**Background**

Port authorities, coastal engineers and marine researchers need year-round records from exposed water, where a survey boat can go only in good weather. They need a moored, solar-powered oceanographic monitoring buoy. It measures waves, currents, water temperature, salinity, wind, weather and sunlight, and reports by satellite.

**Goals**

- Float of the 1.7 m class; 25 buoys a year.
- Wind measured at least 2.5 m above the water. Visible by night and on radar.
- Mean load 6 W at 12 V, for 400 hours without sun.
- Two water instruments, each 75 mm across, 560 mm long and up to 3 kg, stay wet at 30° of heel and can be drawn from the deck.
- Heel under 30° in a steady 25 m/s wind; survive 40 m/s.
- Right itself after a capsize from any angle.
- Stay afloat with its skin holed.
- Heel under 20° with an 85 kg technician at the deck's edge.

**Constraints**

- At most 750 kg, and 2.0 m wide for the truck.
- Lifting points together hold five times its weight. The crane's shackles have 35 mm pins and 90 mm jaws.
- Mooring pull of 8 kN, at any single attachment. The site's chain, up to 300 kg hanging, ends in a link that passes 22 mm steel. The buoy must turn freely on it.
- Wave slap of 10 kPa on exposed faces.
- Salt water, −10 to 50 °C; electrical parts to IP67.
- Middle price: buyers compare offers, but a lost season of data costs them more than the buoy.
- The maker is a marine equipment works with plastics, machining, sheet-metal, tube and welding shops, and outside suppliers of castings, forgings, mouldings, rubber, printed parts and electronics. No single moulded piece may exceed about a cubic metre.

# The design

**What the water has to carry**

I start with the hull, because the mass, the heel and the mooring all meet there. A float of 850 mm radius has 2.27 m² of waterplane, so it sinks 1 cm for each 23 kg. The site's 300 kg of chain costs 13 cm, and a shoulder 315 mm above the water still leaves about 18 cm.

Steel would make a tough shell. The float has about 8 m² of skin, so 4 mm steel weighs 8 × 0.004 × 7,850 = 250 kg, against 72 kg for 9.5 mm polyethylene. That difference would leave no real mass margin, and steel needs paint. I choose polyethylene filled with polystyrene foam. The foam weighs 18.1 kg at 16 kg/m³, so it is 1.13 m³ and lifts about 1,160 kg even if the skin is holed.

At 25 a year, rotational moulding suits large hollow pieces: the tools are cheap and the corners round. The float exceeds the cubic-metre limit, so it becomes two deck halves, two bottom halves and a keel, welded together. I turn the bottom seam square to the deck seam, so each mooring lug is moulded whole.

Under the float hangs a keel 320 mm across, down to 1,180 mm, with 205 kg of heavy concrete in its lowest 540 mm. A longer keel would right the buoy from further over, but it would meet the mooring sooner. I accept the shorter one.

**Where the mooring pulls**

The simplest mooring is one eye at the keel's foot. With 8 kN pulling 30° off the buoy's axis, 4 kN acts sideways, 660 mm below the root of the keel. That is 2.6 kN m on a welded plastic keel, and if the one eye tears out the buoy is lost. I use a two-leg chain bridle instead, from lugs 750 mm out and 330 mm down. Its legs lean 28° and meet 555 mm below the keel, above a swivel and a shackle with a 22 mm bow for the site's chain.

The price is that one leg goes slack at about 28° of heel across the bridle. Past about 34° the other leg lies on the keel, so it wears a rubber hose, which is renewed with the bridle.

Each lifting eye stands almost straight above a mooring eye. A stainless tube, 42.4 × 4 mm, ties the two inside the hull, so the plastic round both eyes shares each pull. At 16 kN its 482 mm² carry 33 MPa. A polyethylene sleeve is welded through each lug and the steel boss sits round it, dry, so no steel pierces the shell. The mooring boss is 74 mm long because its load lasts for years: 8,000 / (63.2 × 74) = 1.7 MPa on the sleeve. The lifting boss is 28 mm long and sees 9 MPa, but only during a lift. Turned stainless bushes take the wear. The lifting bush has a 37 mm bore and is 89 mm long, for the crane's 35 mm pin and 90 mm jaw.

**Power, and a dry place for it**

At 6 W, 400 hours need 2,400 Wh. Two 12 V, 100 Ah batteries would just do it when drained flat. Four hold 4,800 Wh and use half. Lithium iron phosphate is lighter, but must not be charged below freezing, and the brief goes to −10 °C. I take sealed lead-acid.

They stand in two tiers in a moulded well on the centreline, on a rack that is hoisted out whole. Rubber shoes on the trays run on four rails, and rubber buffers hold the rack between floor and lid. The wave sensor sits just above the batteries, on the buoy's axis, and the logger deck above that.

A faulty regulator can make lead-acid cells gas, so two 32 mm hoses lead from the lid to vent heads at different heights, which shut under water. The vents alone would leave, I estimate, about 2.5% hydrogen in a calm, too near the 4% that can explode. So each bank's solar input passes an over-voltage cut-out independent of its regulator. It has its own leads to the regulator's battery terminals, and opens half a volt above the regulator's limit. A test must show under 1%. A purge valve lets the crew sample the well before opening it.

The load takes 144 Wh a day, which one 35 W panel gives in about four hours of full sun. I fit four, one on each side of the tower, because the buoy may turn any way. A 10 kPa slap puts 2.6 kN on a panel. Its centre lies near the upper bracket, which takes 82%, or 1.08 kN on each ear. With a lever of about 76 mm, the 50 × 8 mm aluminium sees about 150 MPa, and up to 177 where a screw hole narrows it, against a yield near 190. At 6 mm it would see 270 and bend.

**Tower, mast and instruments**

The tower and the cylinder below it are moulded, with 8 mm walls. Their hollow flanges would crush under bolts, so I weld 33 mm solid cores into them. Steel sleeves limit the squeeze, and disc springs keep load on the neck bolts as the plastic creeps. Between cylinder and tower, a moulded ring 1,230 mm across gives the crew a handhold, and studs on the deck give footing.

A single pole would leave the radar reflector on a side arm. Four legs of 40 × 3 mm square aluminium tube put it in the middle and the lantern above. The arms carry the sensors inside a guard ring 1,190 mm across. The legs, arms, ring and plates are sawn, rolled or laser-cut and welded, which needs almost no tooling.

The water instruments could hang over the side, but a service boat would hit them there. They go in two open pipes through the float, 585 mm off centre, each hung from its own cap. A 565 kg buoy floats 3 cm higher than drawn, and rises further as it heels. At 30°, with the water 80 mm below the drawn line on its axis, it displaces about 106 litres in keel and throat, 116 in the cone above and 333 in the float's straight part, less 8 net for the flooded pipe, round corners and fittings. That is 547 litres, or 561 kg, so it rises no further. The outer edge of a foot 440 mm deep would then lie (440 − 80) cos 30° − 622 sin 30° = 1 mm under water, and the salinity probe's upper ports, which reach 95 mm higher, would be dry. I hang both instruments 570 mm deep, which puts the foot 113 mm under and the ports 31 mm.

Lantern, sensors, panels, batteries, regulators, modem, chain, shackles and swivel are bought. The mast's cables run down one leg, through the tower wall and to sealed plugs in the well's lid. Sensor, panel and antenna plugs differ, so none fits another kind's socket. Each battery has its own 5 A fuse and pair of leads. An isolator in the lid cuts the solar inputs as well as the loads, so the boards are dead by day too.

**Building and opening it**

The shell is welded round the ties, then the pipes go in and the seams are leak-tested. Ballast, battery well and foam follow. The rack is loaded and lowered, the lid closed, the water instruments let into their pipes, and cylinder, ring and tower bolted on with the mast. Panels, cables and bridle come last. A 220 mm service opening reaches the plugs. To change batteries the tower comes off with the cylinder below it, on deck or ashore; that is the cost of keeping them low and dry. Ashore the buoy needs a cradle or lies on its side.

**Against the brief**

- Float class and width: met, 1,700 mm, and 1,716 mm over the ribs, of 2,000 allowed.
- Mass: met on estimate. I rate it at 565 kg with the bridle; a full count may reach 635 kg, close to what the hull displaces at its drawn waterline. The first one must be weighed, and ballast added for righting must fit in the 115 kg that 635 leaves of 750.
- Wind height: met, about 3.0 m, or 2.9 m with 300 kg of chain, against 2.5. At 24° of heel it is still about 2.7 m.
- Light and radar: fitted; range to be tested.
- Satellite reports: missed for salinity and water temperature, whose recorder has no lead. It must give way to a cabled probe, with its own lid socket and logger port.
- 400 hours without sun: met, at half discharge when new and warm. About 70% of the charge is left at −10 °C, and 80% of that in worn batteries: 2,690 Wh against 2,400.
- Water instruments: wetness met on estimate, to be tested afloat; drawing them isn't yet shown. By the sum above both feet stay 113 mm under at 30°, and the salinity probe's upper ports 31 mm. The price is that 230 mm of each instrument stands below its pipe, where it is easier to knock, and that a leg of the bridle can strike one when the buoy leans more than about 65° from the bridle, square to it; a guard has to be worked out. Both instruments lift out with their caps, but the handhold ring stands above them, so each must lean outward to pass it. It can lean only when its upper clamp has left the pipe, after 630 mm, and the cap meets the ring at 660 mm. That is tight, and must be tried from the deck; if it jams, the ring needs a gap above each pipe.
- 25 m/s wind: I estimate 24° of heel, or 18° with 150 kg of chain. To be tested.
- 40 m/s: to be tested. I expect 46° with that chain and 60° without, so an open site should have it. Breaking waves are not worked out, and must be before release.
- Righting from any angle: missed. I estimate recovery to about 120°, or 140° with 150 kg of chain. Foam blocks fixed inside the tower and cylinder must make them lift when upside down; they will crowd the plugs, but must leave these, the isolator and the purge valve within reach. Their volume, and any further ballast, has to be worked out until no angle holds the buoy over.
- Afloat when holed: met on the foam's volume, which lifts 1,160 kg against 635 and 300 of chain.
- Technician at the edge: about 16°, to be tested.
- Lifting: to be tested, with a spreader bar that keeps the slings upright. The eyes are meant for 32 kN, just over five times 635 kg; ballast added for righting raises that load, and the test must follow it. The steel has ample margin, with 48 MPa in the eye plate against a yield near 205, but the load ends in the plastic lugs, whose stress is still to be worked out.
- Mooring: 8 kN on one leg gives an estimated 8 MPa in the lug and 11 in its corner. To be load-tested, once creep and fatigue are worked out. The swivel lets the buoy turn; its friction under load must be measured. The shackle's ears are 24 mm thick, and the site's link is only sure to pass 22: they must be thinner, or the buyer must confirm a wider link.
- Wave slap: to be tested. The panel brackets aren't shown to hold: 177 MPa against 190 leaves out the notch at the hole and repeated slaps. They must grow to 10 mm, which gives 113; their inserts in the plastic tower and the bought panels are unproven.
- Salt water, temperature and IP67: to be tested. Zinc on the shackle pins will waste against the stainless bushes, so both are renewable.
- Price: not costed; to be set beside rival offers before any sale.

The model that follows doesn't yet have the foam in the tower and cylinder. That, the thicker brackets, the cabled probe, the guard for the water instruments, a shackle sure to pass the site's link and any ballast that righting needs, must be in it before its release for building.

design.py (build123d, millimetres) builds the pieces and their assembly, and ends with product, the parts list, where each made piece names the folder of its shop programs. Its other words: bodies: what moves as one, the first standing still; joins: how the copies of a body hold; joints: a tree, each at 0 in the pose drawn; holds_by: the pair that keeps a setting, or hand, or load; cables: drawn only; order: each copy with the way it comes from, and how far; show: about six seconds of the product at work; stands: false if it is held, hung or bolted down; slack: loose by nature, but captive; in_place: wound, tied or threaded where it sits; yearly: how many are made in a year; spec: the ratings, loads, sizes and flows of such a product; turn: leaves its place by turning. Part 1 of 4:

FILE: design.py
"""Moored solar metocean buoy: polyethylene float and tower, aluminium mast, battery well, chain bridle and swivel."""

import functools
import math

from build123d import *


# Heights are above the waterline. A corner of an outline is (x, z) or (x, z, radius).

# Float. Its x runs through the lifting eyes, on the buoy's diagonal.
DIAGONAL = 45
FLOAT_R = 850
FLOAT_WALL = 9.5
SHOULDER_Z, DECK_Z, NECK_Z = 315, 365, 625
CHINE_Z, THROAT_R, THROAT_Z = -160, 370, -290
TAIL_R, TAIL_Z, KEEL_Z = 160, -520, -1180  # a leg of the bridle clears the round foot of the keel to 34 degrees of heel
BALLAST_Z = -640  # 205 kg lie under this level
FLOAT_OUTLINE = [(TAIL_R, KEEL_Z, 90), (TAIL_R, TAIL_Z, 200), (THROAT_R, THROAT_Z, 60), (FLOAT_R, CHINE_Z, 70), (FLOAT_R, SHOULDER_Z, 110), (345, DECK_Z, 70), (300, 720)]
DECK_SEAM_Z, KEEL_SEAM_Z = 115, -405
BAND_R, RIB_EDGE, RIB_BLEND, BOSS_BLEND = 858, 22, 12, 15
EYE_X, EYE_Z, EYE_WIDTH = 770, 440, 80
EYE_R = BAND_R - EYE_X
RIB_FOOT = [(230, 100), (800, -70), (BAND_R, 0, 60)]
EYE_RIB = [*RIB_FOOT, (BAND_R, EYE_Z + EYE_R, EYE_R), (705, EYE_Z + EYE_R, EYE_R), (660, 450, 12), (230, 705)]
PLAIN_RIB, PLAIN_RIB_WIDTHS = [*RIB_FOOT, (BAND_R, 290, 120), (230, 720)], (164, 70)
TREAD_RS, TREAD_PITCH, TREAD_STUD, TREAD_HEIGHT, TREAD_MARGIN = (425, 735), 32, (28, 4), 2, 32  # non-skid studs on the deck
MOOR_X, MOOR_Z, MOOR_LUG_R, MOOR_LUG_WIDTH = 750, -330, 70, 100  # so wide a lug bears the side load of its shackle
MOOR_LUG_FLANK, MOOR_LUG_RAKE, MOOR_LUG_HEIGHT, MOOR_LUG_BLEND = 20, 15, 240, 25  # it stands under the chine, and its inner flank is a gusset
FOAM_SHRINK = 1.5
FILL_Y, FILL_VENT_Z, FILL_D, FILL_PLUG_LENGTH = 560, -618, 40, 10  # two foam ports, and a vent in the tail

# Eyes, and the ties between them inside the float
# A polyethylene sleeve is welded through each lug, so no steel pierces the shell. The tie's boss lies round it, dry, and a renewable bush in it.
EYE_SLEEVE_D, EYE_SLEEVE_HOLE, EYE_SLEEVE_BEVEL = 63.2, 63.5, 4
BUSH_D, BUSH_HEAD_D, BUSH_HEAD_T, BUSH_PROUD, BUSH_CHAMFER = 45, 54, 3, 6, 1
LIFT_BORE, MOOR_BORE = 37, 27  # for a 9.5 t wide-mouth shackle (pin 35, jaw 90, 162 inside), and for the bridle's
CIRCLIP, CIRCLIP_GROOVE, CIRCLIP_LAND = (42.5, 52, 1.75), 1.85, 3.8  # DIN 471, 45 mm
BOSS_D, BOSS_WALL, BOSS_LENGTH, MOOR_BOSS_LENGTH = 76.2, 6.35, 28, 74  # tube 3 x 1/4 inch
PLATE_T, PLATE_R, PLATE_TAIL, WELD_PLAY = 12, 52, 150, 0.2
ROD_D, ROD_WALL = 42.4, 4  # a tube, coped onto the mooring boss, takes the moment of the shackle off the lug
ROD_SLOT, TIE_LENGTH = 80, 690  # from the mooring eye; it slides 10 mm in the slot of the eye plate, and is welded to suit its own shell

# Instrument wells
WELL_X, WELL_BOSS_R, WELL_BOSS_Z = 585, 140, 405
PIPE_D, PIPE_WALL, PIPE_TOP_Z = 226.4, 12, 500  # PE pipe 225 SDR 21, at the upper limits of ISO 4427
PIPE_FOOT_Z, PIPE_HOLE = -340, 226.6  # a clamp holds the pipe round as it goes in, and the weld fills what a smaller one leaves
PIPE_LEAD = 3  # it leads the clamps in
CAP_D, CAP_HEIGHT, CAP_TOP_D, CAP_TOP_T, CAP_SCREW_Z = 262, 110, 252, 10, 475
CAP_PLAY, CAP_LEAD = 5, 10  # it passes an oval pipe, and the lead-in clears the weld at the foot of the pipe
CAP_GLAND_X, CAP_VENT_X, CAP_VENT_D, CARRIER_SCREW_Y = -75, -42, 5, 20
CAP_SPACER, CAP_INSERT_SUNK = 19, 1  # the spacer stands proud of the skirt, so the screw clamps steel only
CARRIER_T, CARRIER_WIDTH, CARRIER_ARM, CARRIER_TOE = 4, 50, 140, 40
PROBE_D, PROBE_FOOT_Z, PROBE_LENGTH, PROBE_CAP_D = 75, -570, 560, 84  # so deep, the ports of the salinity probe stay wet at 30 degrees of heel
CLAMP_DEPTH, CLAMP_HEIGHT, CLAMP_FOOT, CLAMP_SCREW_X, CLAMP_ZS = 50, 20, 14, 60, (-310, -120)
CLAMP_R, CLAMP_SLIT, CLAMP_SLIT_X, CLAMP_EARS, CLAMP_EARS_X, CLAMP_EAR_Y, PINCH_Y = 46, 6.5, 13, 40, 10, 81, 57
CLAMP_BLEND, CLAMP_CORNER = 5, 3
# The ends of each clamp's foot are shaped to the pipe. A rubber bumper, set proud of the bore of its own pipe and locked, presses them on it with about 70 N
BUMPER_D, BUMPER_HEIGHT, BUMPER_EDGE, BUMPER_STUD, BUMPER_THREAD, BUMPER_SQUEEZE = 20, 15, 8, 18, 13, 2

# Flanges
FLANGE_R, BOLT_R, BOLT_HOLE = 375, 345, 13
BOLT_SPREAD = 25  # three bolts stand between each two ribs, their washers 14 mm or more from the weld of the neck
NECK_FLANGE_T, NECK_BORE, NECK_LEAD = 30, 490, 2
GUTTER_R, GUTTER_WIDTH, GUTTER_DEPTH = 293, 10, 5  # spray runs off the lid into this gutter, and out under the gasket by four scuppers
GASKET_T, GASKET_GAP, GASKET_R = 6, 5, (298, 365)  # it beds the cylinder on the neck
SLEEVE_D, SLEEVE_WALL, SLEEVE_HOLE, SLEEVE_NIP = 18, 2, 18.5, 1.5  # the sleeves are shorter than each stack by more than it scatters, and only limit the squeeze
STRIP_WIDTH, STRIP_T, STRIP_ARC = 36, 3, 76
WIDE_WASHER = (13, 37, 3)  # ISO 7093 M12
DISC_SPRING, DISC_CONE = (12.3, 34, 1.5), 0.25  # DIN 2093, pressed from a cone of 1: a pair keeps 2.7 kN in each neck bolt as the plastic creeps

# Tower
TOWER_WALL = 8
FLANGE_T, FLANGE_EDGE, FLANGE_BLEND = 40, 13, 12
CYLINDER_R, CYLINDER_HEIGHT = 305, 515
CYLINDER_Z = NECK_Z + NECK_FLANGE_T + GASKET_GAP
# A solid core is let into each hollow flange, on a routed seat, and is welded to the foot of the wall and to the rim
CORE_SEAT_D, CORE_T, CORE_PLAY, CORE_LEAD = 720, 33, 0.6, 1
CYLINDER_CORE_BORE, TOWER_CORE_WINDOW = 590, (464, 464, 115)
GRAB_OPENING = 560
GLAND_Z = 790
COVER_BEARING, COVER_Z, COVER_ARC, COVER_HEIGHT, COVER_T, SERVICE_OPENING = 50, 920, 54, 300, 5, 220
COVER_GASKET_T, COVER_GAP, COVER_SCREW_ARC, COVER_SCREW_PITCH = 3, 2.5, 23, 125
GRAB_R, GRAB_T, GRAB_EDGE, SLOT_R, SLOT_WIDTH, SLOT_ARC = 615, 50, 22, 533, 58, 64
GRAB_WALL, GRAB_HOLE, GRAB_HOLE_EDGE, GRAB_VENT_D = 4.5, 22, 8, 6  # the bolt holes are moulded through, and join the two skins
GRAB_Z = CYLINDER_Z + CYLINDER_HEIGHT
TOWER_Z = GRAB_Z + GRAB_T
TOWER_HEIGHT, TOWER_EDGE = 825, 32
FLAT_R, FLAT_LEAN, CORNER_R, CORNER_LEAN = 246, 4, 296, 4.5  # faces and corners of the tower at its foot
GROMMET_HEIGHT, GROMMET_HOLE, GROMMET_BORE = 260, 40, 32
INSERT_D, INSERT_LENGTH, INSERT_GRIP = 10, 8, 0.06  # the hole; the body is tight in it, and the knurl, 0.5 larger, melts its way in
BRACKET_INSERT_FLANGE, LEG_INSERT_D, LEG_INSERT_FLANGE = (24, 2), 20, (40, 3)  # these go in from inside, and their ends bear on bracket or leg

# Solar panels
PANEL_WIDTH, PANEL_HEIGHT, PANEL_DEPTH, PANEL_RIM, PANEL_LEAN, PANEL_R, PANEL_Z = 410, 640, 30, 12, 12, 389, 1277
BACK_PANEL_R = 295  # the back panel lies parallel to the tower
PANEL_SCREWS = (90, 370)  # from the lower edge
CELL_COLUMNS, CELL_ROWS, CELL_WIDTH, CELL_HEIGHT, CELL_GAP, CELL_T, LAMINATE_SUNK = 3, 12, 121, 46, 4, 1, 2.5
RIBBON_WIDTH, RIBBON_T = 2, 0.5
JUNCTION_BOX, JUNCTION_HEIGHT = (70, 20, 60), 520
BRACKET_T, BRACKET_BEND, BRACKET_WIDTH, BRACKET_BASE, BRACKET_EAR, BRACKET_TIP, BRACKET_SCREW_X = 8, 12, 50, 140, 36, 14, 120  # for a 10 kPa wave slap
PANEL_SHIM = (6.4, 18, 3)  # each ear stands clear of the frame; a laminated shim, peeled from 5 to as little as 1, fills the gap

# Mast
TUBE, TUBE_WALL, TUBE_EDGE = 40, 3, 3
LEG_START, LEG_BOLTS, STRAP_BOLT = 465, (515, 685), 910  # along the tower's corner
LEG_SLEEVE, STRAP_SLEEVE, SLEEVE_PLAY = (16, 2.5), (10, 1.5), 0.5  # tubes that keep the bolts from crushing a leg
ARM_Z, ARM_ROOT, RING_R, RING_T = 2700, 130, 595, 8
HEAD_Z = ARM_Z + TUBE / 2
MAST_SHEET, HEAD_HALF, HEAD_LIP_WIDTH, HEAD_LIP = 4, 170, 220, 40
REFLECTOR_D, REFLECTOR_Z, REFLECTOR_NECK, STRAP_TIP = 235, 2100, 30, 18
LANTERN_CIRCLE, LANTERN_FOOT = 150, 10
SOCKET_LENGTH, SOCKET_BOLTS = 140, (15, 125)  # two screws draw each stem against a wall of its socket
STEM_D, STEM_WALL, STEM_THREAD = 33, 8, 13
WIND_SOCKET, WEATHER_SOCKET, RADIATION_SOCKET = (135, 270, TUBE, 2600), (45, 440, TUBE, 2655), (225, 450, -TUBE, 2655)  # arm, along, across, height
WIND_STEM, WEATHER_STEM, RADIATION_STEM = (-180, 240), (0, 225), (-50, 310)  # ends, from the socket's foot
WIND_SEAT, WIND_BOLT, WIND_PLUG_Y, WIND_PLUG_D, WIND_PLUG_DROP = 40, 20, 30, 11, 30
MARINE_THREAD, MARINE_PITCH, MARINE_LENGTH, MARINE_RELIEF = 25.4, 25.4 / 14, 20, (22, 4)  # 1"-14 antenna mount
RADIOMETER_Y, RADIOMETER_D, RADIATION_PLATE = 72, 50, (210, 64)
ANTENNA_X, ANTENNA_Y, ANTENNA_PLATE_WIDTH, ANTENNA_SEAT_D, ANTENNA_CIRCLE, ANTENNA_CABLE_HOLE = 255, 160, 80, 130, 90, 24
TIE_HEIGHTS, TIE_WIDTH, TIE_T, BAND_DROPS = (900, 1015, 1285), 5, 1.2, (35, 65)
HANK_X, HANK_R = 300, 57  # the spare cable of the radiometers hangs in a coil on their arm

# Battery well, lid and rack
CAN_R, CAN_WALL, CAN_FLOOR_Z, CAN_EDGE, FLOOR_PLATE_R = 263, 8, -330, 30, 233
# Notches in the floor plate and slots under the neck flange space the rails, and let each slide out to the moulded wall, where it is welded.
GUIDE_WIDTH, GUIDE_DEPTH, GUIDE_PLAY = 20, 30, 6  # only their flanks guide, so the wall may stray by this play
GUIDE_TIP, GUIDE_POINT, GUIDE_HEAD_STEP, GUIDE_FOOT_STEP = 8, 40, (5, 12), (22, 26)  # the point leads the shoes in; steps in the back: depth and length
GUIDE_SLOT_WIDTH, GUIDE_SLOT_DEPTH, GUIDE_SLOT_R = 10, 6, 253
SHOE_NOTCH, SHOE_BACK, SHOE_LIP, SHOE_CHEEK, SHOE_FLARE = 30, 4, 8, 6, 2  # a grooved rubber shoe lines each notch of the trays and the power deck
SHOE_SQUEEZE, SHOE_GRIP = 0.5, 0.15  # on each flank of its rail, which takes silicone grease, and on each face of the sheet
LID_R, LID_T, LID_WINDOW, LID_BOLT_R, LID_BOLTS, LID_INSERT_D, LID_INSERT_LENGTH, LID_INSERT_HOLE = 290, 15, 200, 276, 12, 12, 20, 22
LID_Z = NECK_Z + NECK_FLANGE_T
LID_SEAL, LID_GROOVE = (505, 5), (6.6, 4)  # bore and cord; width and depth. Each ring lies on its groove's inner wall.
HANDLE_Y, HANDLE_SPAN, HANDLE_HEIGHT, HANDLE_D, HANDLE_BEND = 200, 140, 55, 10, 30
PORT_PLATE_D, PORT_PLATE_T, PORT_SCREW_R, PORT_SCREWS, PORT_THREAD, PORT_R, PORTS = 260, 12, 120, 8, 10, 80, 10
PORT_SEAL, PORT_GROOVE = (210, 3), (4.2, 2.3)
PORT_Z = LID_Z + LID_T + PORT_PLATE_T
PLUG_SEAT, PLUG_THREAD, PLUG_LENGTH = 10, 12, 60
PANEL_PORTS, LANTERN_PORT, PROFILER_PORT = (8, 1, 2, 9), 0, 5
WIND_PORT, WEATHER_PORT, RADIATION_PORT, ANTENNA_PORT = 3, 4, 6, 7
# Thread in the plate, coupling thread, their pitch, and ports: no plug fits a socket of another kind. The antenna's is TNC, 1/2-28 and 7/16-28 UNEF.
CONNECTORS = {"Sensor": (12, 16, 1.5, (LANTERN_PORT, WIND_PORT, WEATHER_PORT, PROFILER_PORT, RADIATION_PORT)),
              "Solar": (12, 20, 1.5, PANEL_PORTS), "Antenna": (12.7, 11.1, 25.4 / 28, (ANTENNA_PORT,))}
ISOLATOR_AT, ISOLATOR_CASE = (110, 120), (64, 64, 90)  # its key stands behind the service cover
RACK_X, RACK_Y, RACK_ROD, RACK_T, RACK_R = 175, 118, 925, 4, 240
BUFFER_D, BUFFER_HEIGHT, BUFFER_THREAD, BUFFER_HOLE = 40, 40, 12, 20
BUFFER_SQUEEZE = 6  # the upper buffers are set this far proud of the neck flange, and locked by their nuts
RACK_SPACER, BATTERY_SPACER, DECK_SPACER, SHORT_SPACER = (16, 2.5), 295, 126, 60  # four nuts clamp the stack, which lifts off tier by tier
RACK_HANDLE = (30, 270, 10)
BATTERY, BATTERY_GAP = (330, 175, 220), 10  # 12 V 100 Ah case; it varies by 2 mm, and bulges
TERMINAL_X, TERMINAL_Y, TERMINAL_HEIGHT, FUSE_HEIGHT = 125, 50, 18, 14
TRAY_Y, TRAY_LIP, TRAY_LIP_XS, TRAY_NOSE = 185, 30, (45, 135), 70
CLAMP_BAR, HOLD_STUD, HOLD_STUD_TAIL = (380, 30, 10), 265, 6  # each bar rests on its battery alone, and two nuts draw it down, whatever the height of the case
BATTERY_PAD, PAD_X, PAD_SQUEEZE = (40, 30, 10), 140, 1.5  # about 1.9 kN on a battery
POLE_BUSH, POLE_COLLAR, FUSE_HOLE = (8.2, 10, 18, 1.6), 3, 10.5  # bore, collar, flange and its thickness. It insulates the plus bolt from the lug, so all current passes the fuse.
LUG_D, LUG_T, LUG_BARREL_D, LUG_BARREL, LUG_LENGTH = 18, 1, 5, 14, 30
DECK_WAY_D = 36
POWER_WAYS = [(196, -56), (196, 56)]
LOGGER_WAYS = [(x, y) for x in (-32, 90) for y in (-190, 190)]
EAR_T, EAR = 4, 16
UNITS = {"Wave sensor": (110, 110, 70), "Charge regulator": (130, 55, 34), "Charge cut-out": (60, 40, 24), "Satellite modem": (100, 58, 28), "Compass": (60, 40, 24)}
POWER_UNITS = [("Wave sensor", 0, 0, 0), ("Charge regulator", 0, -120, 0), ("Charge regulator", 0, 120, 180),
               ("Charge cut-out", -125, -120, 90), ("Charge cut-out", -125, 120, 90)]
LOGGER_UNITS = [("Satellite modem", -188, 0, 90), ("Compass", 188, 0, 90)]

# Battery vents
# Two hoses lead from the lid to open air behind one panel. Hydrogen rises through the higher and draws air in by the lower:
# 10 litres an hour stay under 3% in a calm. The heads shut under water.
VENT_FACE, VENTS = 1, {"Inlet": (25, 345), "Outlet": (78, 600)}  # across and up the tower's face
VENT_THREAD, VENT_PITCH, VENT_HOLE, VENT_BORE, VENT_NECK = 33.25, 25.4 / 11, 34, 26, 22  # G1
COWL_D, COWL_WALL, COWL_OUT, COWL_DROP, COWL_FLANGE, FLOAT_BALL_D = 46, 3, 27, 60, (50, 3), 30
ELBOW_NUT, ELBOW_IN, ELBOW_DROP = (42, 18), 50, 40
HOSE_BORE, HOSE_D, HOSE_SEAT, HOSE_BEND, TAIL_HEXAGON = 32, 40, 35, 300, (38, 10)
HOSE_CLIP, CLIP_HOUSING = (0.7, 12), (9, 20)  # DIN 3017: the band, and the housing of its worm
PURGE_AT = (140, 175)  # behind the service cover: the well is sampled and flushed here before it is opened
ROOF_VENT_Y, ROOF_VENT_D = 80, 16  # it airs the top of the tower, in the shelter of the reflector

# Electronics box and boards
BOX, BOX_WALL, BOX_LID_T, BOX_POST, BOX_BOSS = (270, 190, 60), 4, 10, 18, 10
BOX_EARS = [(x, y) for x in (-143, 143) for y in (-50, 50)]
BOX_GLAND_XS, BOX_GLAND_HEIGHT = (-100, -60, -20, 20, 60, 100), 26
BOX_GLANDS_USED = {-1: (0, 1, 2, 3, 5), 1: (0, 1, 2, 4, 5)}
DESICCANT, DESICCANT_X = (90, 55, 10), -55  # stuck under the lid
BOARD_PLATE, BOARD_PLATE_SCREWS, STANDOFF_LENGTH, STANDOFF_D = (246, 144, 2), (160, 130), 10, 4.2
BOARD_T, BOARD_HOLE, BOARD_CORNER = 1.6, 3.2, 3
LOGGER_BOARD, LOGGER_BOARD_X, LOGGER_HOLES = (150, 100), -42, (138, 62)
POWER_BOARD, POWER_BOARD_X, POWER_HOLES = (76, 100), 80, (64, 62)

# Mooring
PIN_D, PIN_TAIL, PIN_THREAD, SPLIT_PIN_D, SPLIT_PIN_AT = 24, 38, 45, 5, 27  # tail and split pin, beyond the far ear
JAW_GAP, BUOY_JAW_GAP, EAR_D, EAR_WIDTH = 64, 114, 52, 24
SHACKLE_WIRE, SHACKLE_DEPTH, BUOY_SHACKLE_DEPTH = 22, 80, 56  # the buoy shackles are wide and short, and come with the bridle
LINK_WIRE, LINK_PITCH, LINK_GAP, LINKS = 16, 100, 26, 13  # the legs lean 28 degrees, and both stay taut to that heel
CHAFE_D, CHAFE_WALL, CHAFE_LINKS = 69.5, 6, range(4, 10)  # a rubber hose, tight on these links, meets the keel in a knock-down; it is renewed with the bridle
MASTER_WIRE, MASTER_R, BOW_PLAY = 24, 60, 3
JAW_DEPTH, JAW_FLOOR, SWIVEL_SHANK, SWIVEL_EYE_WIDTH, SWIVEL_EYE_DROP = 80, 30, 30, 62, 165

CLEAR = {3: 3.4, 4: 4.5, 5: 5.5, 6: 6.6, 8: 9, 10: 11}  # ISO 273 medium
PITCH = {3: 0.5, 4: 0.7, 5: 0.8, 6: 1, 8: 1.25, 10: 1.5, 12: 1.75, 24: 3}
HEXAGON = {6: (10, 4, 5.2), 8: (13, 5.3, 6.8), 10: (16, 6.4, 8.4), 12: (18, 7.5, 10.8), 24: (36, 15, 21.5)}  # flats, head, nut
WASHER = {6: (6.4, 12, 1.6), 8: (8.4, 16, 1.6), 10: (10.5, 20, 2)}
WAVE_WASHER = (5.3, 10, 0.5)  # DIN 137 M5, pressed flat
CLINCH = {4: (5.4, 7.9, 2), 6: (8.7, 11, 4)}  # shank, body, height
GLAND_THREAD, RING_NUT_THREAD, FINE_PITCH = 16, 24, 1.5
SPLIT_GLAND_THREAD, SPLIT_GLAND_LENGTH = 25, 10  # its hole passes both plugs of the profiler's lead
SPACER, SPACER_HOLE = (6.2, 8), 8.5  # M6 spacers keep a screw's load off the plastic
CABLE_D, WIRE_D, CONDUIT_D = 6, 3, 20


def sin(angle):
    return math.sin(math.radians(angle))


def cos(angle):
    return math.cos(math.radians(angle))


def tan(angle):
    return math.tan(math.radians(angle))


# Sizes that follow from those above
BOTTOM_SLOPE = math.degrees(math.atan2(CHINE_Z - THROAT_Z, FLOAT_R - THROAT_R))
TIE_LEAN = math.degrees(math.atan2(EYE_X - MOOR_X, EYE_Z - MOOR_Z))
DECK_SLOPE = math.degrees(math.atan2(DECK_Z - SHOULDER_Z, FLOAT_R - FLOAT_OUTLINE[-2][0]))
HANDLE_HALF = [(HANDLE_SPAN / 2, HANDLE_HEIGHT), (HANDLE_SPAN / 2, 0)]
CAP_TOP_Z = WELL_BOSS_Z + CAP_HEIGHT - CAP_TOP_T
PIPE_BORE = PIPE_D - 2 * PIPE_WALL
CLAMP_REACH, BUMPER_Y = (PIPE_BORE - WELD_PLAY / 2) / 2, PIPE_BORE / 2 + BUMPER_SQUEEZE - BUMPER_HEIGHT
COVER_SPACER = COVER_GAP + COVER_T
BRACKET_HALF = PANEL_WIDTH / 2 + PANEL_SHIM[2] + BRACKET_T
SHORT_SLEEVE, LONG_SLEEVE = NECK_FLANGE_T + GASKET_GAP + FLANGE_T - SLEEVE_NIP, 2 * FLANGE_T + GRAB_T - SLEEVE_NIP
DISC_PAIR = 2 * (DISC_SPRING[2] + DISC_CONE)
LEG_END = (ARM_Z - TUBE / 2 - TOWER_Z) / cos(CORNER_LEAN) - TUBE / 2 * tan(CORNER_LEAN)
ARM_TIP = math.sqrt((RING_R - RING_T) ** 2 - (TUBE / 2) ** 2)
GUIDE_R = math.sqrt((CAN_R - CAN_WALL) ** 2 - (GUIDE_WIDTH / 2) ** 2) - GUIDE_DEPTH - WELD_PLAY / 2
GUIDE_FOOT_Z, GUIDE_HEAD_Z, GUIDE_ROOT = CAN_FLOOR_Z + CAN_WALL, NECK_Z + GUIDE_SLOT_DEPTH - WELD_PLAY, round(GUIDE_R - GUIDE_PLAY)
BATTERY_Y, CLAMP_BAR_HEIGHT = (BATTERY[1] + BATTERY_GAP) / 2, BATTERY[2] + BATTERY_PAD[2] - PAD_SQUEEZE
RACK_FOOT_Z, RACK_NUT = CAN_FLOOR_Z + CAN_WALL + RACK_T + BUFFER_HEIGHT, HEXAGON[10][2]
*TRAY_ZS, POWER_DECK_Z = [RACK_FOOT_Z + RACK_NUT + tier * (RACK_T + BATTERY_SPACER) for tier in range(3)]
LOGGER_DECK_Z = POWER_DECK_Z + RACK_T + DECK_SPACER
RACK_HANDLE_Z, RACK_HEAD_Z = LOGGER_DECK_Z + RACK_T + SHORT_SPACER, LID_Z + BUFFER_SQUEEZE - BUFFER_HEIGHT
PIN_DROP = (MOOR_BORE - PIN_D) / 2
CHAFE_LENGTH = len(CHAFE_LINKS) * LINK_PITCH - 2 * LINK_GAP
BOW_R, BUOY_BOW_R = [(jaw + EAR_WIDTH - SHACKLE_WIRE) / 2 for jaw in (JAW_GAP, BUOY_JAW_GAP)]
PIN_GRIP, BUOY_PIN_GRIP = [jaw + 2 * EAR_WIDTH for jaw in (JAW_GAP, BUOY_JAW_GAP)]
BOW_SEAT = BUOY_SHACKLE_DEPTH + BUOY_BOW_R - BOW_PLAY
BRIDLE_LEG = PIN_DROP + BOW_SEAT + LINKS * LINK_PITCH + 3 * MASTER_R
BRIDLE_ANGLE = math.degrees(math.asin(MOOR_X / BRIDLE_LEG))
MASTER_Z = MOOR_Z - BRIDLE_LEG * cos(BRIDLE_ANGLE)
SWIVEL_Z = MASTER_Z - MASTER_R + PIN_D / 2
WATERLINE = SHACKLE_WIRE + BOW_R + SHACKLE_DEPTH + SWIVEL_EYE_DROP - SWIVEL_Z

# Frames that pieces share. A hole's frame has its z pointing out of the work.
UP = (Align.CENTER, Align.CENTER, Align.MIN)
DOWN = (Align.CENTER, Align.CENTER, Align.MAX)
CUT = Mode.SUBTRACT
FLIP, TO_X, TO_FRONT = Rot(180, 0, 0), Rot(0, 90, 0), Rot(90, 0, 0)
HALVES = [Rot(0, 0, angle) for angle in (0, 180)]
QUARTERS = [Rot(0, 0, angle) for angle in (0, 90, 180, 270)]


def high(z):
    return Pos(0, 0, z)


def placed(piece, places):
    return [place * piece for place in places]


def circle_of(radius, count, start=0):
    return [Rot(0, 0, start + 360 * k / count) * Pos(radius, 0, 0) for k in range(count)]


def corners_of(length, width):
    return [Pos(x * length / 2, y * width / 2, 0) for x in (-1, 1) for y in (-1, 1)]


def ears_of(units):
    return [Pos(x, y, 0) * Rot(0, 0, angle) * side * Pos((UNITS[name][0] + EAR) / 2, 0, 0) for name, x, y, angle in units for side in HALVES]


MOORING_EYE, LIFTING_EYE = Pos(MOOR_X, 0, MOOR_Z), Pos(EYE_X, 0, EYE_Z)
BOLT_CIRCLE = [side * Rot(0, 0, angle) * Pos(BOLT_R, 0, 0) for side in QUARTERS for angle in (-BOLT_SPREAD, 0, BOLT_SPREAD)]
SCUPPERS = circle_of(GUTTER_R, 4, DIAGONAL)
LID_CIRCLE = circle_of(LID_BOLT_R, LID_BOLTS, 180 / LID_BOLTS)
PORT_CIRCLE = circle_of(PORT_R, PORTS)
PORT_SCREW_CIRCLE = circle_of(PORT_SCREW_R, PORT_SCREWS)
LANTERN_HOLES = circle_of(LANTERN_CIRCLE / 2, 4)
ANTENNA_HOLES = circle_of(ANTENNA_CIRCLE / 2, 3, 90)
WELL_IN_HALF = Rot(0, 0, 180 - DIAGONAL) * Pos(WELL_X, 0, 0)
STAGGER = QUARTERS[1]  # the seam of the bottom lies square to that of the deck, so each mooring lug is moulded whole
WELL_IN_BOTTOM = STAGGER.inverse() * WELL_IN_HALF
FILL_PORT = Rot(0, 0, DIAGONAL) * Pos(0, FILL_Y, THROAT_Z + (FILL_Y - THROAT_R) * tan(BOTTOM_SLOPE)) * Rot(180 + BOTTOM_SLOPE, 0, 0)
FILL_VENT = Pos(0, -TAIL_R, FILL_VENT_Z) * TO_FRONT
FLAT = Pos(0, -FLAT_R, 0) * Rot(-FLAT_LEAN, 0, 0)
CORNER = Rot(0, 0, DIAGONAL) * Pos(CORNER_R, 0, 0) * Rot(0, -CORNER_LEAN, 0)
LEANING, UPRIGHT = [Pos(0, -r, PANEL_Z - TOWER_Z) * Rot(-lean, 0, 0) for r, lean in ((PANEL_R, PANEL_LEAN), (BACK_PANEL_R, FLAT_LEAN))]
STANCES = [LEANING, LEANING, UPRIGHT, LEANING]
FIXINGS = [[(FLAT.inverse() * stance * Pos(0, PANEL_DEPTH / 2, up)).position for up in PANEL_SCREWS] for stance in STANCES]
BRACKETS = [[side * FLAT * high(fixing.Z) for fixing in pair] for side, pair in zip(QUARTERS, FIXINGS)]
BRACKET_HOLES = [bracket * Pos(x, 0, 0) * TO_FRONT for pair in BRACKETS for bracket in pair for x in (-BRACKET_SCREW_X, BRACKET_SCREW_X)]
PANEL_HOLES = [Pos(0, PANEL_DEPTH / 2, up) * side * Pos(PANEL_WIDTH / 2, 0, 0) * TO_X for up in PANEL_SCREWS for side in HALVES]
GROMMET_HOLES = [side * FLAT * high(GROMMET_HEIGHT) * TO_FRONT for side in QUARTERS]
VENT_HOLES = [QUARTERS[VENT_FACE] * FLAT * Pos(across, 0, up) * TO_FRONT for across, up in VENTS.values()]
ELBOW_TAIL = Pos(0, -ELBOW_DROP, -ELBOW_IN) * TO_FRONT
HOSE_HEADS = [high(TOWER_Z) * place * ELBOW_TAIL for place in VENT_HOLES]
HOSE_KNEES = [(head * high(2 * HOSE_SEAT)).position for head in HOSE_HEADS]
LID_VENTS = [Pos(knee.X, knee.Y, LID_T) for knee in HOSE_KNEES]  # each hose hangs plumb under its knee
ROOF_VENT = Pos(0, ROOF_VENT_Y, TOWER_HEIGHT)
LEG_HOLES = [side * CORNER * high(up) * TO_X for side in QUARTERS for up in LEG_BOLTS]
GLAND_HOLES = [HALVES[1] * Pos(CYLINDER_R, 0, GLAND_Z - CYLINDER_Z) * TO_X]
GRAB_VENT = Rot(0, 0, DIAGONAL) * Pos(SLOT_R, 0, 0) * FLIP
COVER = Rot(0, 0, COVER_BEARING) * high(COVER_Z - CYLINDER_Z)
COVER_SCREWS = [(angle, z) for angle in (-COVER_SCREW_ARC, 0, COVER_SCREW_ARC) for z in (-COVER_SCREW_PITCH, COVER_SCREW_PITCH)]
COVER_HOLES = [Rot(0, 0, angle) * Pos(CYLINDER_R, 0, z) * TO_X for angle, z in COVER_SCREWS]
CAP_HOLES = [side * Pos(0, -PIPE_D / 2, CAP_SCREW_Z) * TO_FRONT for side in HALVES]
PINCH_HOLE, BUMPER_HOLE = Pos(CLAMP_EARS_X + CLAMP_EARS / 2, -PINCH_Y, 0) * TO_X, Pos(0, -CLAMP_EAR_Y, 0) * TO_FRONT
STEM_HOLES = [Pos(STEM_D / 2, 0, z) * TO_X for z in SOCKET_BOLTS]
POWER_DECK_HOLES = ears_of(POWER_UNITS)
LOGGER_DECK_HOLES = ears_of(LOGGER_UNITS) + [Pos(x, y, 0) for x, y in BOX_EARS]
HOLD_HOLES = [Pos(x, y, 0) for y in (-BATTERY_Y, BATTERY_Y) for x in (-RACK_X, RACK_X)]
BOX_GLANDS = [Pos(BOX_GLAND_XS[k], side * BOX[1] / 2, BOX_GLAND_HEIGHT) * Rot(-90 * side, 0, 0) for side, used in BOX_GLANDS_USED.items() for k in used]
BOX_CORNERS = corners_of(BOX[0] - BOX_POST, BOX[1] - BOX_POST)


# Sketches and features that several pieces use

def both_sides(half):
    return [(-x, *rest) for x, *rest in reversed(half)] + half


def outline(corners, plane=Plane.XZ, inset=0, half=False):
    """A polygon with rounded corners, drawn in by inset; half keeps what a revolve needs."""
    with BuildSketch(plane) as sketch:
        with BuildLine():
            Polyline(*[corner[:2] for corner in corners], close=True)
        make_face()
        for x, y, *radius in corners:
            if radius:
                fillet(sketch.vertices().sort_by_distance((x, y, 0))[0], radius[0])
        if inset:
            offset(amount=-inset)
        if half:
            split(bisect_by=Plane.YZ)
    return sketch.sketch


def stepped(*steps):
    """Half the section of a solid round piece, from (diameter, z) along its outside."""
    return outline([(0, steps[0][1]), *[(d / 2, *rest) for d, *rest in steps], (0, steps[-1][1])])


def strip_section(path, thickness, plane, bend=None):
    """The edge of a strip that is bent along a centre line; its inner radii are bend, or else one thickness."""
    with BuildSketch(plane) as sketch:
        with BuildLine(mode=Mode.PRIVATE) as middle:
            FilletPolyline(*path, radius=(bend or thickness) + thickness / 2)
        trace(middle.line.edges(), line_width=thickness)
    return sketch.sketch


def tube_section(plane):
    with BuildSketch(plane) as sketch:
        RectangleRounded(TUBE, TUBE, TUBE_EDGE)
        Rectangle(TUBE - 2 * TUBE_WALL, TUBE - 2 * TUBE_WALL, mode=CUT)
    return sketch.sketch


def annulus(outside, bore, z=0):
    with BuildSketch(Plane.XY.offset(z)) as sketch:
        Circle(outside / 2)
        Circle(bore / 2, mode=CUT)
    return sketch.sketch


def holes(places, d, depth, above=1):
    """Flat-ended holes in the piece being built, from each place down its z."""
    with Locations(*[place * high(above) for place in places]):
        Cylinder(d / 2, depth + above, align=DOWN, mode=CUT)


def through(places, d):
    with Locations(*places):
        Hole(d / 2)


def blend_in(builder, feature, radius):
    before = builder.part
    add(feature)
    fillet(new_edges(before, feature, combined=builder.part), radius)


def bent_rod(path, d, radius):
    with BuildPart() as rod:
        with BuildLine(Plane.XZ) as middle:
            FilletPolyline(*path, radius=radius)
        with BuildSketch(Plane(middle.line @ 0, z_dir=middle.line % 0)):
            Circle(d / 2)
        sweep()
    return rod.part


# Float

def rib_body(corners, widths, inset):
    root, tip = [width / 2 - inset for width in widths]
    with BuildPart() as rib:
        extrude(outline(corners, inset=inset), amount=widths[0], both=True)
        extrude(outline([(0, -root), (BAND_R + RIB_EDGE, -tip), (BAND_R + RIB_EDGE, tip), (0, root)], Plane.XY), amount=FLOAT_R, both=True, mode=Mode.INTERSECT)
        flanks = [edge for face in rib.faces().sort_by(SortBy.AREA)[-2:] for edge in face.edges()]
        fillet([edge for edge in flanks if edge.center().X > RIB_FOOT[1][0] or min(edge.center().X, edge.center().Z) > SHOULDER_Z], RIB_EDGE - inset)
    return rib.part


def well_boss_body(inset):
    with BuildPart() as boss:
        revolve(outline(both_sides([(WELL_BOSS_R, WELL_BOSS_Z, RIB_EDGE), (WELL_BOSS_R + 8, DECK_SEAM_Z)]), inset=inset, half=True))
    return boss.part


def mooring_lug_body(inset):
    tip = MOOR_LUG_R / sin(MOOR_LUG_FLANK)
    root = (MOOR_LUG_HEIGHT + tip) * tan(MOOR_LUG_FLANK)
    with BuildPart() as lug:
        extrude(outline([(-root, MOOR_LUG_HEIGHT), (0, -tip, MOOR_LUG_R), (root, MOOR_LUG_HEIGHT)], inset=inset), amount=MOOR_LUG_WIDTH / 2 - inset, both=True)
        fillet([edge for face in lug.faces().filter_by(Axis.Y) for edge in face.edges().sort_by(Axis.Z)[:-1]], RIB_EDGE - inset)
    return MOORING_EYE * Rot(0, -MOOR_LUG_RAKE, 0) * lug.part


@functools.cache
def float_body(inset=0):
    """The float's skin, or with its wall as inset the room inside it."""
    features = [(rib_body(EYE_RIB, (EYE_WIDTH, EYE_WIDTH), inset), RIB_BLEND), (QUARTERS[1] * rib_body(PLAIN_RIB, PLAIN_RIB_WIDTHS, inset), RIB_BLEND),
                (WELL_IN_HALF * well_boss_body(inset), BOSS_BLEND), (mooring_lug_body(inset), MOOR_LUG_BLEND)]
    with BuildPart() as hull:
        revolve(outline(both_sides(FLOAT_OUTLINE), Plane.XZ.rotated((0, 0, -20)), inset, half=True))
        for feature, blend in features:
            for side in HALVES:
                blend_in(hull, side * feature, blend + inset)
    return hull.part


def float_slice(y0, z0, z1, inset=0, turn=HALVES[0]):
    """What lies of the skin, or of the room, beyond y0 and between two heights."""
    with BuildPart() as part:
        add(turn * float_body(inset))
        with Locations((0, y0, z0)):
            Box(3 * FLOAT_R, 3 * FLOAT_R, z1 - z0, align=(Align.CENTER, Align.MIN, Align.MIN), mode=Mode.INTERSECT)
    return part.part


def tread_studs():
    """The lozenges on one half of the deck, turned by turns, clear of ribs and well."""
    length, width = TREAD_STUD
    with BuildPart() as stud:
        foot = outline([(length / 2, 0), (0, width / 2), (-length / 2, 0), (0, -width / 2)], Plane.XY.offset(-0.2))
        extrude(foot, amount=TREAD_HEIGHT + 0.2, dir=(0, 0, 1), taper=8)
    studs, count = [], TREAD_RS[1] // TREAD_PITCH
    for i, j in ((i, j) for i in range(-count, count + 1) for j in range(count + 1)):
        x, y = i * TREAD_PITCH, j * TREAD_PITCH
        radius, bearing = math.hypot(x, y), math.degrees(math.atan2(y, x))
        rib = PLAIN_RIB_WIDTHS[0] + (PLAIN_RIB_WIDTHS[1] - PLAIN_RIB_WIDTHS[0]) * y / (BAND_R + RIB_EDGE)
        room = min(y - EYE_WIDTH / 2, abs(x) - rib / 2, (Vector(x, y) - WELL_IN_HALF.position).length - WELL_BOSS_R)
        if TREAD_RS[0] < radius < TREAD_RS[1] and room > TREAD_MARGIN:
            on_deck = Rot(0, 0, bearing) * Pos(radius, 0, SHOULDER_Z + (FLOAT_R - radius) * tan(DECK_SLOPE)) * Rot(0, DECK_SLOPE, 0)
            studs.append(on_deck * Rot(0, 0, DIAGONAL * (-1) ** (i + j) - bearing) * stud.part)
    return studs


def make_deck_half():
    with BuildPart() as deck:
        add(float_slice(0, DECK_SEAM_Z, NECK_Z))
        add(float_body(FLOAT_WALL), mode=CUT)
        through([WELL_IN_HALF], PIPE_HOLE)
        through([side * LIFTING_EYE * TO_FRONT for side in HALVES], EYE_SLEEVE_HOLE)
        add(tread_studs())
    return deck.part


def make_bottom_half():
    with BuildPart() as bottom:
        add(float_slice(0, KEEL_SEAM_Z, DECK_SEAM_Z, turn=STAGGER))
        add(STAGGER * float_body(FLOAT_WALL), mode=CUT)
        through([WELL_IN_BOTTOM], PIPE_HOLE)
        through([STAGGER * MOORING_EYE * TO_FRONT], EYE_SLEEVE_HOLE)
        holes([FILL_PORT], FILL_D, 2 * FLOAT_WALL)
    return bottom.part


def make_keel():
    with BuildPart() as keel:
        add(float_slice(-FLOAT_R, KEEL_Z - 1, KEEL_SEAM_Z))
        add(float_body(FLOAT_WALL), mode=CUT)
        holes([FILL_VENT], FILL_D, 2 * FLOAT_WALL)
    return keel.part


def make_fill_plug():
    with BuildPart() as plug:
        Cylinder((FILL_D - WELD_PLAY) / 2, FILL_PLUG_LENGTH, align=DOWN)
        chamfer(plug.edges().sort_by(Axis.Z)[0], BUSH_CHAMFER)
    return plug.part


def make_neck_flange():
    with BuildPart() as flange:
        extrude(annulus(2 * FLANGE_R, NECK_BORE), amount=NECK_FLANGE_T)
        chamfer(flange.edges().group_by(Axis.Z)[-1].sort_by(SortBy.RADIUS)[0], NECK_LEAD)
        extrude(annulus(LID_SEAL[0] + 2 * LID_GROOVE[0], LID_SEAL[0], NECK_FLANGE_T), amount=-LID_GROOVE[1], mode=CUT)
        with BuildSketch(Plane.XY.offset(NECK_FLANGE_T)):
            Circle(GUTTER_R + GUTTER_WIDTH / 2)
            Circle(GUTTER_R - GUTTER_WIDTH / 2, mode=CUT)
            with Locations(*SCUPPERS):
                Rectangle(FLANGE_R, GUTTER_WIDTH, align=(Align.MIN, Align.CENTER))
        extrude(amount=-GUTTER_DEPTH, mode=CUT)
        with BuildSketch():
            for angle in (0, 90):
                SlotCenterToCenter(2 * GUIDE_SLOT_R, GUIDE_SLOT_WIDTH, rotation=angle)
        extrude(amount=GUIDE_SLOT_DEPTH, mode=CUT)
        through(BOLT_CIRCLE, SLEEVE_HOLE)
        holes([high(NECK_FLANGE_T) * place for place in LID_CIRCLE], LID_INSERT_D, LID_INSERT_HOLE)
    return flange.part


def eye_sleeve(lug_width):
    """Its bevels are the grooves of the two welds, which are dressed flush."""
    with BuildPart() as sleeve:
        Cylinder(EYE_SLEEVE_D / 2, lug_width)
        chamfer(sleeve.edges().filter_by(GeomType.CIRCLE), EYE_SLEEVE_BEVEL)
        Hole(BUSH_D / 2)
    return sleeve.part


def make_lifting_sleeve():
    return eye_sleeve(EYE_WIDTH)


def make_mooring_sleeve():
    return eye_sleeve(MOOR_LUG_WIDTH)


def eye_bush(lug_width, bore):
    end, head, d = lug_width / 2 + BUSH_PROUD, lug_width / 2 + BUSH_HEAD_T, BUSH_D - WELD_PLAY
    with BuildPart() as bush:
        revolve(stepped((d - BUSH_CHAMFER, -end), (d, BUSH_CHAMFER / 2 - end), (d, lug_width / 2), (BUSH_HEAD_D, lug_width / 2),
                        (BUSH_HEAD_D, head - BUSH_CHAMFER), (BUSH_HEAD_D - 2 * BUSH_CHAMFER, head)))
        Hole(bore / 2)
        chamfer(bush.edges().filter_by(GeomType.CIRCLE).group_by(SortBy.RADIUS)[0], BUSH_CHAMFER)
        extrude(annulus(BUSH_HEAD_D, CIRCLIP[0], CIRCLIP_LAND - end), amount=CIRCLIP_GROOVE, mode=CUT)
    return bush.part


def make_lifting_bush():
    return eye_bush(EYE_WIDTH, LIFT_BORE)


def make_mooring_bush():
    return eye_bush(MOOR_LUG_WIDTH, MOOR_BORE)


def make_eye_boss():
    return tube_sleeve(BOSS_D, BOSS_WALL, BOSS_LENGTH)


def make_mooring_boss():
    return tube_sleeve(BOSS_D, BOSS_WALL, MOOR_BOSS_LENGTH)


def make_eye_plate():
    with BuildPart() as plate:
        with BuildSketch():
            Circle(PLATE_R)
            Rectangle(2 * PLATE_R, PLATE_TAIL, align=(Align.CENTER, Align.MIN))
            Circle((BOSS_D + WELD_PLAY) / 2, mode=CUT)
            with Locations((0, PLATE_TAIL)):
                Rectangle(ROD_D + WELD_PLAY, 2 * ROD_SLOT, mode=CUT)
        extrude(amount=PLATE_T / 2, both=True)
    return plate.part


def make_tie_rod():
    with BuildPart() as rod:
        extrude(annulus(ROD_D, ROD_D - 2 * ROD_WALL), amount=TIE_LENGTH)
        through([TO_FRONT], BOSS_D)
    return rod.part


def tie_room():
    """The room that the ties and their welds take in the foam."""
    with BuildPart() as rod:
        Cylinder(ROD_D / 2 + 0.5, TIE_LENGTH + 0.5, align=UP)
        Cylinder(BOSS_D / 2 + BOSS_WALL, MOOR_LUG_WIDTH, rotation=(90, 0, 0))
    with BuildPart() as eye:
        Cylinder(PLATE_R + 0.5, PLATE_T + 1)
        Box(2 * PLATE_R + 1, PLATE_TAIL + 0.5, PLATE_T + 1, align=(Align.CENTER, Align.MIN, Align.CENTER))
        Cylinder(BOSS_D / 2 + BOSS_WALL, EYE_WIDTH)
    return placed(rod.part, TIES["Tie rod"]) + placed(eye.part, TIES["Eye plate"])


def make_ballast():
    """Heavy concrete, poured into the tail; it shrinks a little off the sides."""
    with BuildPart() as ballast:
        revolve(outline(both_sides([(x - 0.2, *rest) for x, *rest in FLOAT_OUTLINE]), inset=FLOAT_WALL, half=True))
        split(bisect_by=Plane.XY.offset(BALLAST_Z), keep=Keep.BOTTOM)
    return ballast.part


def make_foam_core():
    """Rigid expanded polystyrene. It stands on the ballast, and shrinks a little off the walls as it dries."""
    with BuildPart() as foam:
        add(float_body(FLOAT_WALL + FOAM_SHRINK))
        split(bisect_by=Plane.XY.offset(NECK_Z), keep=Keep.BOTTOM)
        split(bisect_by=Plane.XY.offset(BALLAST_Z))
        add(battery_well_body(NECK_Z + 1, -WELD_PLAY), mode=CUT)
        through([side * WELL_IN_HALF for side in HALVES], PIPE_D + 2 * WELD_PLAY)
        for room in tie_room():
            add(room, mode=CUT)
    return foam.part


# Instrument wells

def make_well_pipe():
    with BuildPart() as pipe:
        extrude(annulus(PIPE_D, PIPE_BORE, PIPE_TOP_Z), amount=PIPE_FOOT_Z - PIPE_TOP_Z)
        chamfer(pipe.edges().group_by(Axis.Z)[-1].sort_by(SortBy.RADIUS)[0], PIPE_LEAD)
        holes(CAP_HOLES, INSERT_D, 2 * PIPE_WALL)
    return pipe.part


def make_cap_skirt():
    bore, seat, rim = (PIPE_D + CAP_PLAY) / 2, (CAP_TOP_D + WELD_PLAY) / 2, CAP_D / 2
    with BuildPart() as skirt:
        revolve(outline([(bore + CAP_LEAD, 0), (rim, 0), (rim, CAP_HEIGHT - BUSH_CHAMFER), (rim - BUSH_CHAMFER, CAP_HEIGHT), (seat, CAP_HEIGHT),
                         (seat, CAP_HEIGHT - CAP_TOP_T), (bore, CAP_HEIGHT - CAP_TOP_T), (bore, CAP_LEAD)]))
        through([high(CAP_SCREW_Z - WELL_BOSS_Z) * TO_FRONT], SPACER_HOLE)
    return skirt.part


def make_cap_top():
    with BuildPart() as top:
        Cylinder(CAP_TOP_D / 2, CAP_TOP_T, align=UP)
        with Locations(*[(0, y, CAP_TOP_T) for y in (-CARRIER_SCREW_Y, CARRIER_SCREW_Y)]):
            CounterSinkHole(CLEAR[6] / 2, 1.12 * 6, counter_sink_angle=90)
        through([Pos(CAP_GLAND_X, 0, 0)], SPLIT_GLAND_THREAD)
        through([Pos(CAP_VENT_X, 0, 0)], CAP_VENT_D)
    return top.part


def make_sensor_carrier():
    back, top = CLAMP_DEPTH + CARRIER_T / 2, CAP_TOP_Z - CARRIER_T / 2
    with BuildPart() as carrier:
        extrude(strip_section([(-CARRIER_TOE, top), (back, top), (back, CLAMP_ZS[0])], CARRIER_T, Plane.YZ), amount=CARRIER_WIDTH / 2, both=True)
        with BuildSketch(Plane.XZ.offset(-CLAMP_DEPTH)):
            with Locations(*[(0, z) for z in CLAMP_ZS]):
                RectangleRounded(CARRIER_ARM, CLAMP_HEIGHT + 10, 5)
                with GridLocations(2 * CLAMP_SCREW_X, 0, 2, 1):
                    Circle(CLEAR[6] / 2, mode=CUT)
        extrude(amount=-CARRIER_T)
        holes([Pos(0, y, CAP_TOP_Z) for y in (-CARRIER_SCREW_Y, CARRIER_SCREW_Y)], CLEAR[6], 2 * CARRIER_T)
    return carrier.part

def make_sensor_clamp():
    with BuildPart() as clamp:
        with BuildSketch() as collar:
            Circle(CLAMP_R)
            with Locations((CLAMP_EARS_X, 0)):
                Rectangle(CLAMP_EARS, CLAMP_EAR_Y, align=(Align.CENTER, Align.MAX))
            with Locations((0, CLAMP_DEPTH)):
                Rectangle(PIPE_D, CLAMP_FOOT, align=(Align.CENTER, Align.MAX))
            Circle(CLAMP_REACH, mode=Mode.INTERSECT)
            fillet([corner for corner in collar.vertices() if math.hypot(corner.X, corner.Y) < CLAMP_R + 1 and abs(corner.Y) > 1], CLAMP_BLEND)
            fillet([corner for corner in collar.vertices() if abs(corner.X) > CLAMP_SCREW_X], CLAMP_CORNER)
            Circle(PROBE_D / 2, mode=CUT)
            with Locations((CLAMP_SLIT_X, 0)):
                Rectangle(CLAMP_SLIT, CLAMP_EAR_Y, align=(Align.CENTER, Align.MAX), mode=CUT)
        extrude(amount=CLAMP_HEIGHT / 2, both=True)
        through([Pos(x, 0, 0) * TO_FRONT for x in (-CLAMP_SCREW_X, CLAMP_SCREW_X)] + [PINCH_HOLE], CLEAR[6])
        holes([BUMPER_HOLE], 6, BUMPER_THREAD)
    return clamp.part


def make_clamp_bumper():
    with BuildPart() as bumper:
        revolve(stepped(*shank(6, BUMPER_STUD), (6, 0), (BUMPER_D, 0), (BUMPER_D, BUMPER_HEIGHT, BUMPER_EDGE)))
    return bumper.part


def probe_section(*nose):
    """An instrument's tube, with the end cap that bears on the upper clamp, and its plug."""
    seat, plug = CLAMP_ZS[1] + CLAMP_HEIGHT / 2 - PROBE_FOOT_Z, PROBE_LENGTH - 30
    return stepped(*nose, (PROBE_D, seat), (PROBE_CAP_D, seat), (PROBE_CAP_D, plug), (18, plug), (18, PROBE_LENGTH))


def make_current_profiler():
    with BuildPart() as profiler:
        revolve(probe_section((15, 0), (PROBE_D, 14)))
        with Locations(*[place * high(7) * Rot(0, -25, 0) for place in circle_of(22, 3)]):
            Cylinder(12, 8)
    return profiler.part


def make_salinity_probe():
    with BuildPart() as probe:
        revolve(probe_section((PROBE_D, 0)))
        holes([FLIP], PROBE_D - 8, 110)
        through([side * high(z) * TO_X for side in QUARTERS[:2] for z in (30, 80)], 30)
    return probe.part


# Tower

def make_flange_gasket():
    with BuildPart() as gasket:
        extrude(annulus(2 * GASKET_R[1], 2 * GASKET_R[0]), amount=GASKET_T)
        through(BOLT_CIRCLE, SLEEVE_HOLE)
    return gasket.part


def make_backing_strip():
    with BuildPart() as strip:
        with BuildSketch():
            with BuildLine(mode=Mode.PRIVATE) as middle:
                CenterArc((0, 0), BOLT_R, -STRIP_ARC / 2, STRIP_ARC)
            SlotArc(middle.wire(), STRIP_WIDTH)
        extrude(amount=STRIP_T, dir=(0, 0, 1))
        through(BOLT_CIRCLE[:3], BOLT_HOLE)
    return strip.part


def make_clamp_ring():
    with BuildPart() as ring:
        extrude(annulus(2 * BOLT_R + STRIP_WIDTH, 2 * BOLT_R - STRIP_WIDTH), amount=STRIP_T)
        through(BOLT_CIRCLE, BOLT_HOLE)
    return ring.part


def tube_sleeve(d, wall, length):
    with BuildPart() as sleeve:
        extrude(annulus(d, d - 2 * wall), amount=length)
    return sleeve.part


def make_short_sleeve():
    return tube_sleeve(SLEEVE_D, SLEEVE_WALL, SHORT_SLEEVE)


def make_long_sleeve():
    return tube_sleeve(SLEEVE_D, SLEEVE_WALL, LONG_SLEEVE)


def cylinder_body(inset=0):
    foot = [(FLANGE_R, 0, FLANGE_EDGE), (FLANGE_R, FLANGE_T, FLANGE_EDGE), (CYLINDER_R, FLANGE_T, FLANGE_BLEND)]
    head = [(r, CYLINDER_HEIGHT - z, radius) for r, z, radius in reversed(foot)]
    with BuildPart() as body:
        revolve(outline(both_sides(foot + head), Plane.YZ, inset, half=True))
    return body.part


def make_lower_cylinder():
    with BuildPart() as cylinder:
        add(cylinder_body())
        add(cylinder_body(TOWER_WALL), mode=CUT)
        holes([FLIP, high(CYLINDER_HEIGHT)], CORE_SEAT_D, CORE_T)
        holes([COVER * Pos(CYLINDER_R, 0, 0) * TO_X], SERVICE_OPENING, CYLINDER_R / 4)
        through(BOLT_CIRCLE, SLEEVE_HOLE)
        holes(GLAND_HOLES, SPLIT_GLAND_THREAD, 2 * TOWER_WALL)
        holes([COVER * place for place in COVER_HOLES], INSERT_D, 2 * TOWER_WALL)
    return cylinder.part


def flange_core(window):
    with BuildPart() as core:
        Cylinder((CORE_SEAT_D - CORE_PLAY) / 2, CORE_T, align=UP)
        chamfer(core.edges().sort_by(Axis.Z)[-1], CORE_LEAD)
        extrude(window, amount=CORE_T, mode=CUT)
        through(BOLT_CIRCLE, SLEEVE_HOLE)
    return core.part


def make_cylinder_core():
    with BuildSketch() as window:
        Circle(CYLINDER_CORE_BORE / 2)
    return flange_core(window.sketch)


def make_tower_core():
    with BuildSketch() as window:
        RectangleRounded(*TOWER_CORE_WINDOW)
    return flange_core(window.sketch)


def curved_sheet(radius, thickness):
    with BuildPart() as sheet:
        with BuildSketch(Plane.XZ.rotated((0, 0, -COVER_ARC / 2))):
            with Locations((radius, 0)):
                Rectangle(thickness, COVER_HEIGHT, align=(Align.MIN, Align.CENTER))
        revolve(revolution_arc=COVER_ARC)
        holes(COVER_HOLES, SPACER_HOLE, 1, above=2 * COVER_T)
    return sheet.part


def make_service_cover():
    return curved_sheet(CYLINDER_R + COVER_GAP, COVER_T)


def make_cover_gasket():
    return curved_sheet(CYLINDER_R, COVER_GASKET_T)


def grab_ring_body(inset=0):
    with BuildPart() as body:
        with BuildSketch(Plane.XY.offset(inset)):
            Circle(GRAB_R - inset)
            Circle(GRAB_OPENING / 2 + inset, mode=CUT)
            with BuildLine(mode=Mode.PRIVATE) as slot:
                CenterArc((0, 0), SLOT_R, -SLOT_ARC / 2, SLOT_ARC)
            with PolarLocations(0, 4):
                SlotArc(slot.wire(), SLOT_WIDTH + 2 * inset, mode=CUT)
        extrude(amount=GRAB_T - 2 * inset)
        fillet([edge for face in body.faces().filter_by(Axis.Z) for edge in face.edges()], GRAB_EDGE - inset)
        through(BOLT_CIRCLE, GRAB_HOLE + 2 * inset)
        fillet([edge for edge in body.edges().filter_by(GeomType.CIRCLE) if edge.is_closed and edge.radius < GRAB_HOLE], GRAB_HOLE_EDGE - inset)
    return body.part


def make_grab_ring():
    with BuildPart() as ring:
        add(grab_ring_body())
        add(grab_ring_body(GRAB_WALL), mode=CUT)
        holes([GRAB_VENT], GRAB_VENT_D, 2 * GRAB_WALL)
    return ring.part


def tower_body(inset=0):
    with BuildPart() as shaft:
        for radius, lean, turn, mode in ((FLAT_R, FLAT_LEAN, 0, Mode.ADD), (CORNER_R, CORNER_LEAN, DIAGONAL, Mode.INTERSECT)):
            side = 2 * (radius - FLANGE_T / 2 * tan(lean) - inset / cos(lean))
            with BuildSketch(Plane.XY.offset(FLANGE_T / 2)):
                Rectangle(side, side, rotation=turn)
            extrude(amount=TOWER_HEIGHT - inset - FLANGE_T / 2, taper=lean, mode=mode)
        fillet([edge for edge in shaft.edges() if edge.center().Z > FLANGE_T], TOWER_EDGE - inset)
    with BuildPart() as body:
        revolve(outline(both_sides([(FLANGE_R, 0, FLANGE_EDGE), (FLANGE_R, FLANGE_T, FLANGE_EDGE)]), inset=inset, half=True))
        blend_in(body, shaft.part, FLANGE_BLEND + inset)
    return body.part


def make_tower():
    with BuildPart() as tower:
        add(tower_body())
        add(tower_body(TOWER_WALL), mode=CUT)
        holes([FLIP], CORE_SEAT_D, CORE_T)
        through(BOLT_CIRCLE, SLEEVE_HOLE)
        holes(BRACKET_HOLES, INSERT_D, 2 * TOWER_WALL)
        holes(GROMMET_HOLES, GROMMET_HOLE, 2 * TOWER_WALL)
        holes(LEG_HOLES, LEG_INSERT_D, 2 * TOWER_WALL)
        holes(VENT_HOLES, VENT_HOLE, 2 * TOWER_WALL)
        holes([ROOF_VENT], ROOF_VENT_D, 2 * TOWER_WALL)
    return tower.part


def make_grommet():
    bore, waist, lip = GROMMET_BORE / 2, GROMMET_HOLE / 2, GROMMET_HOLE / 2 + 2
    with BuildPart() as grommet:
        revolve(outline([(bore, 3), (lip, 3), (lip, 0), (waist, 0), (waist, -TOWER_WALL), (lip, -TOWER_WALL), (waist - 1, -TOWER_WALL - 4), (bore, -TOWER_WALL - 4)]))
    return grommet.part


# Solar panels

def bracket_holes(fixing):
    """Two for the tower, and one in each ear."""
    return [*[Pos(x, -BRACKET_T, 0) * TO_FRONT for x in (-BRACKET_SCREW_X, BRACKET_SCREW_X)],
            *[Pos(0, fixing.Y, 0) * side * Pos(BRACKET_HALF, 0, 0) * TO_X for side in HALVES]]


def panel_bracket(fixing, cranked=True):
    ear_x = BRACKET_HALF - BRACKET_T / 2
    arm = [(BRACKET_BASE, -BRACKET_T / 2), (ear_x, fixing.Y + BRACKET_EAR)] if cranked else [(ear_x, -BRACKET_T / 2)]
    path = both_sides([*arm, (ear_x, fixing.Y - BRACKET_TIP)])
    with BuildPart() as bracket:
        extrude(strip_section(path, BRACKET_T, Plane.XY, BRACKET_BEND), amount=BRACKET_WIDTH / 2, both=True)
        holes(bracket_holes(fixing), CLEAR[6], BRACKET_T + 1)
    return bracket.part


def make_lower_bracket():
    return panel_bracket(FIXINGS[0][0])


def make_upper_bracket():
    return panel_bracket(FIXINGS[0][1])


def make_back_bracket():
    return panel_bracket(FIXINGS[2][0], cranked=False)
